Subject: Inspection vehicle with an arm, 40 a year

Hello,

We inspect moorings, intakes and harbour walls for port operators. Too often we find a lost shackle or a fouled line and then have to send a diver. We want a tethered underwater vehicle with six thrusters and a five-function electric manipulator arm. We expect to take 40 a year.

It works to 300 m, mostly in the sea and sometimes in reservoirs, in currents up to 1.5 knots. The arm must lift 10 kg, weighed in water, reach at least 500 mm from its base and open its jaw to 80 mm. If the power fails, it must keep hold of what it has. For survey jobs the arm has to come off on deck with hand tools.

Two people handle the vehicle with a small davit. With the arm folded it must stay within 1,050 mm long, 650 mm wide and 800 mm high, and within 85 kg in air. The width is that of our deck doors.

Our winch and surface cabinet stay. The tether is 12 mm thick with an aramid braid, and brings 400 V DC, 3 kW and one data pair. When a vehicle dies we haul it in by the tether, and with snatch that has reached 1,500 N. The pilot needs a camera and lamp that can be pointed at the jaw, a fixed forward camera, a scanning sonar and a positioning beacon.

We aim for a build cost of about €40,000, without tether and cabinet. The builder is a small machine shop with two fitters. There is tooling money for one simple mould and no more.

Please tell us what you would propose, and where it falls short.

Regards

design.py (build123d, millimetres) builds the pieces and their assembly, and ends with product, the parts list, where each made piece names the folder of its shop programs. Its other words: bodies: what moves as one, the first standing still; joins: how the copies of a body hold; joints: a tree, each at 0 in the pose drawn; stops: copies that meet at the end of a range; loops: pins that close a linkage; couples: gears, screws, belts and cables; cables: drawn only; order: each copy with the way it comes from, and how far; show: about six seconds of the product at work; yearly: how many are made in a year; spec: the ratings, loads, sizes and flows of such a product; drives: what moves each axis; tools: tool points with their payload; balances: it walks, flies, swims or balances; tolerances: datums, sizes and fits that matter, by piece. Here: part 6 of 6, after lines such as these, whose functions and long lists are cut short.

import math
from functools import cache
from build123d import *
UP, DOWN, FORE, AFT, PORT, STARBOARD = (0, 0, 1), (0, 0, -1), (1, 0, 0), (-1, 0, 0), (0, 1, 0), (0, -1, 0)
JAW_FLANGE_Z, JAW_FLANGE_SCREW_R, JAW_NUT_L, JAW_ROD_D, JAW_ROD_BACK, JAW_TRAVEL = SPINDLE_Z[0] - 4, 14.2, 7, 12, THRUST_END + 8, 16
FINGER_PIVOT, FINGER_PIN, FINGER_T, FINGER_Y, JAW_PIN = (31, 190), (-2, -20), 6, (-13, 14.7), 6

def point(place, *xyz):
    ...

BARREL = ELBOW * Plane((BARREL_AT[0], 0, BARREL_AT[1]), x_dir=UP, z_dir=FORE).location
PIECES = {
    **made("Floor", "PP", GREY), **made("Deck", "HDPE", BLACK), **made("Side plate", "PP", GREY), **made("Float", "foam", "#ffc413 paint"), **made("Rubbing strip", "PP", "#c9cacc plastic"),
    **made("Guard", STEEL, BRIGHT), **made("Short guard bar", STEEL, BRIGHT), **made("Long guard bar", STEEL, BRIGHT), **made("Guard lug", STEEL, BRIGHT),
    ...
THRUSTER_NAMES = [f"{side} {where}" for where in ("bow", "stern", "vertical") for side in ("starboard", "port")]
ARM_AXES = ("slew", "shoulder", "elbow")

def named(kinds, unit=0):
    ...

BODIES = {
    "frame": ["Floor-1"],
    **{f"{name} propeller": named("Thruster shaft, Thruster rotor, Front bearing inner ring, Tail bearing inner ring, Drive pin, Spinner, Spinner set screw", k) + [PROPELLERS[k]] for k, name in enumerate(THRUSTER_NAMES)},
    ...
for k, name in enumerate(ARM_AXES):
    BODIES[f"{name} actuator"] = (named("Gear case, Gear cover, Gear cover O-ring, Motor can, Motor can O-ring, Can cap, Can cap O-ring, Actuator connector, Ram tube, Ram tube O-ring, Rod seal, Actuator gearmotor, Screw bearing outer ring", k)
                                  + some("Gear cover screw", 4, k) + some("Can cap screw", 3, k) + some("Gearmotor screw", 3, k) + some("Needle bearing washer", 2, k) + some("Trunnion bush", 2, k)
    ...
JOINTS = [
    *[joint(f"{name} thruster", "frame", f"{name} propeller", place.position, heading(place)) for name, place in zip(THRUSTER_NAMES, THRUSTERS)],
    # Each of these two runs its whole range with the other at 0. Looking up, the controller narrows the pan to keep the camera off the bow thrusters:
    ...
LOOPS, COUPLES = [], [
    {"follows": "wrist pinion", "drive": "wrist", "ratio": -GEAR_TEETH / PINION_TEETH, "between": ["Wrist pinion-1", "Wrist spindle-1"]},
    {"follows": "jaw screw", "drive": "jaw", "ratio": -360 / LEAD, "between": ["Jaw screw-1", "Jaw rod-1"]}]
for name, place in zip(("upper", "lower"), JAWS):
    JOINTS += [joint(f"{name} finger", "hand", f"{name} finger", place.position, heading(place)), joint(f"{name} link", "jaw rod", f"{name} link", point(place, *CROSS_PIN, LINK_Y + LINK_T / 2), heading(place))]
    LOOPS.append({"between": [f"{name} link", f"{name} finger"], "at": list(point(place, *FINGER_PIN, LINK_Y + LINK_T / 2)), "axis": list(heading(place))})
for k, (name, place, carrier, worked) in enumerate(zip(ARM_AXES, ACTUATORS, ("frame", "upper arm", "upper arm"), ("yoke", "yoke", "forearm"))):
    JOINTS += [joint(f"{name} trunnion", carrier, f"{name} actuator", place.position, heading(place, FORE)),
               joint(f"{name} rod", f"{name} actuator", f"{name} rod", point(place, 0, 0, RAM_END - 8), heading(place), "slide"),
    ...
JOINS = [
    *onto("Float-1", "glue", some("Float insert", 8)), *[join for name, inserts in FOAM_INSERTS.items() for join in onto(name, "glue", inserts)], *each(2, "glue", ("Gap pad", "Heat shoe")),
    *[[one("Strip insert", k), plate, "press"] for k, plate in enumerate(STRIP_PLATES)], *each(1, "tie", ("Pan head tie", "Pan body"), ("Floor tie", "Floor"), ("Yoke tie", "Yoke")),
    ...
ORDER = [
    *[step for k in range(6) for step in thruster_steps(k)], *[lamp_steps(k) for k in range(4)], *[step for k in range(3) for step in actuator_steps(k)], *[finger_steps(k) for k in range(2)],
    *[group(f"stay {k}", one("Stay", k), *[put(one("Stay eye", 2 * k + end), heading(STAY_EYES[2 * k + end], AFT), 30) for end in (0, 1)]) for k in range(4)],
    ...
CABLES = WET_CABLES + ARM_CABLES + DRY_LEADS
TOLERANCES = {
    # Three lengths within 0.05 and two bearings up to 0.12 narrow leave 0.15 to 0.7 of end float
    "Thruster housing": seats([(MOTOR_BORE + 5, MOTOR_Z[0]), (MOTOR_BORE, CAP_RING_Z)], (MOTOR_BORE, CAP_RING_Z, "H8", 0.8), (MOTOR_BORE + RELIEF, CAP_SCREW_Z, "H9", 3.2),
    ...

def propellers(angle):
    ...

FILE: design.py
product = {
    "name": "Underwater ROV with six thrusters and a five-function manipulator arm",
    "yearly": 40,
    "pieces": PIECES, "bodies": BODIES, "joins": JOINS, "joints": JOINTS, "loops": LOOPS, "couples": COUPLES, "order": ORDER, "cables": CABLES, "tolerances": TOLERANCES,
    "stops": [{"joint": "jaw", "at": 0, "between": ["Jaw rod-1", "Jaw stop ring-1"]}, {"joint": "jaw", "at": JAW_TRAVEL, "between": ["Jaw rod-1", "Wrist spindle-1"]}],
    "drives": [
        *[{"joint": f"{name} thruster", "by": named("Thruster stator, Thruster rotor", k), "rated": 1.3, "peak": 2.6, "speed": 2600 * 6} for k, name in enumerate(THRUSTER_NAMES)],
        {"joint": "pan", "by": ["Pan base-1", "Pan body-1"], "rated": 3, "peak": 6, "speed": 30}, {"joint": "tilt", "by": ["Pan body-1", "Tilt output-1"], "rated": 3, "peak": 6, "speed": 30},
        *[{"joint": name, "by": named("Actuator gearmotor, Actuator gearmotor shaft", k), "rated": rated, "peak": 1.5 * rated, "speed": speed} for k, (name, rated, speed) in enumerate(zip(ARM_AXES, (44, 70, 42), (13, 9.5, 11.5)))],  # torque at the shortest lever, speed at the longest
        {"joint": "wrist", "by": named("Wrist gearmotor, Wrist gearmotor shaft"), "rated": 8, "peak": 10, "speed": 120},
        {"joint": "jaw", "by": named("Jaw gearmotor, Jaw gearmotor shaft"), "rated": 1800, "peak": 2400, "speed": 3, "with": "wrist"}],
    "tools": [{"on": "Finger-1", "at": list(point(BARREL, 0, 0, FINGER_PIVOT[1] + 54)), "payload_kg": 10}],
    "balances": True,  # it swims
    "show": [
        {"light": True, "move": {**propellers(1080), "slew": -90, "elbow": 35, "pan": -25, "tilt": -15}, "seconds": 1.6},
        {"move": {**propellers(1800), "shoulder": -50, "elbow": 90, "wrist": 90, "jaw": JAW_TRAVEL, "tilt": -30}, "seconds": 1.4},
        {"move": {**propellers(2160), "jaw": 0}, "seconds": 0.6},
        {"move": {**propellers(2880), "slew": -60, "shoulder": 0, "elbow": 50, "wrist": 360, "pan": 0, "tilt": 0}, "seconds": 1.4},
        {"move": {**propellers(3600), "slew": 0, "elbow": 0}, "seconds": 1.2}],
    "spec": {"grams": 62000, "depth_m": 300, "volts": 400, "watts": 3000, "ip": 68,
             "loads": [{"on": "Tether socket-1", "newtons": 1500, "way": list(AFT)}]},  # hauling in the dead vehicle, with snatch
}
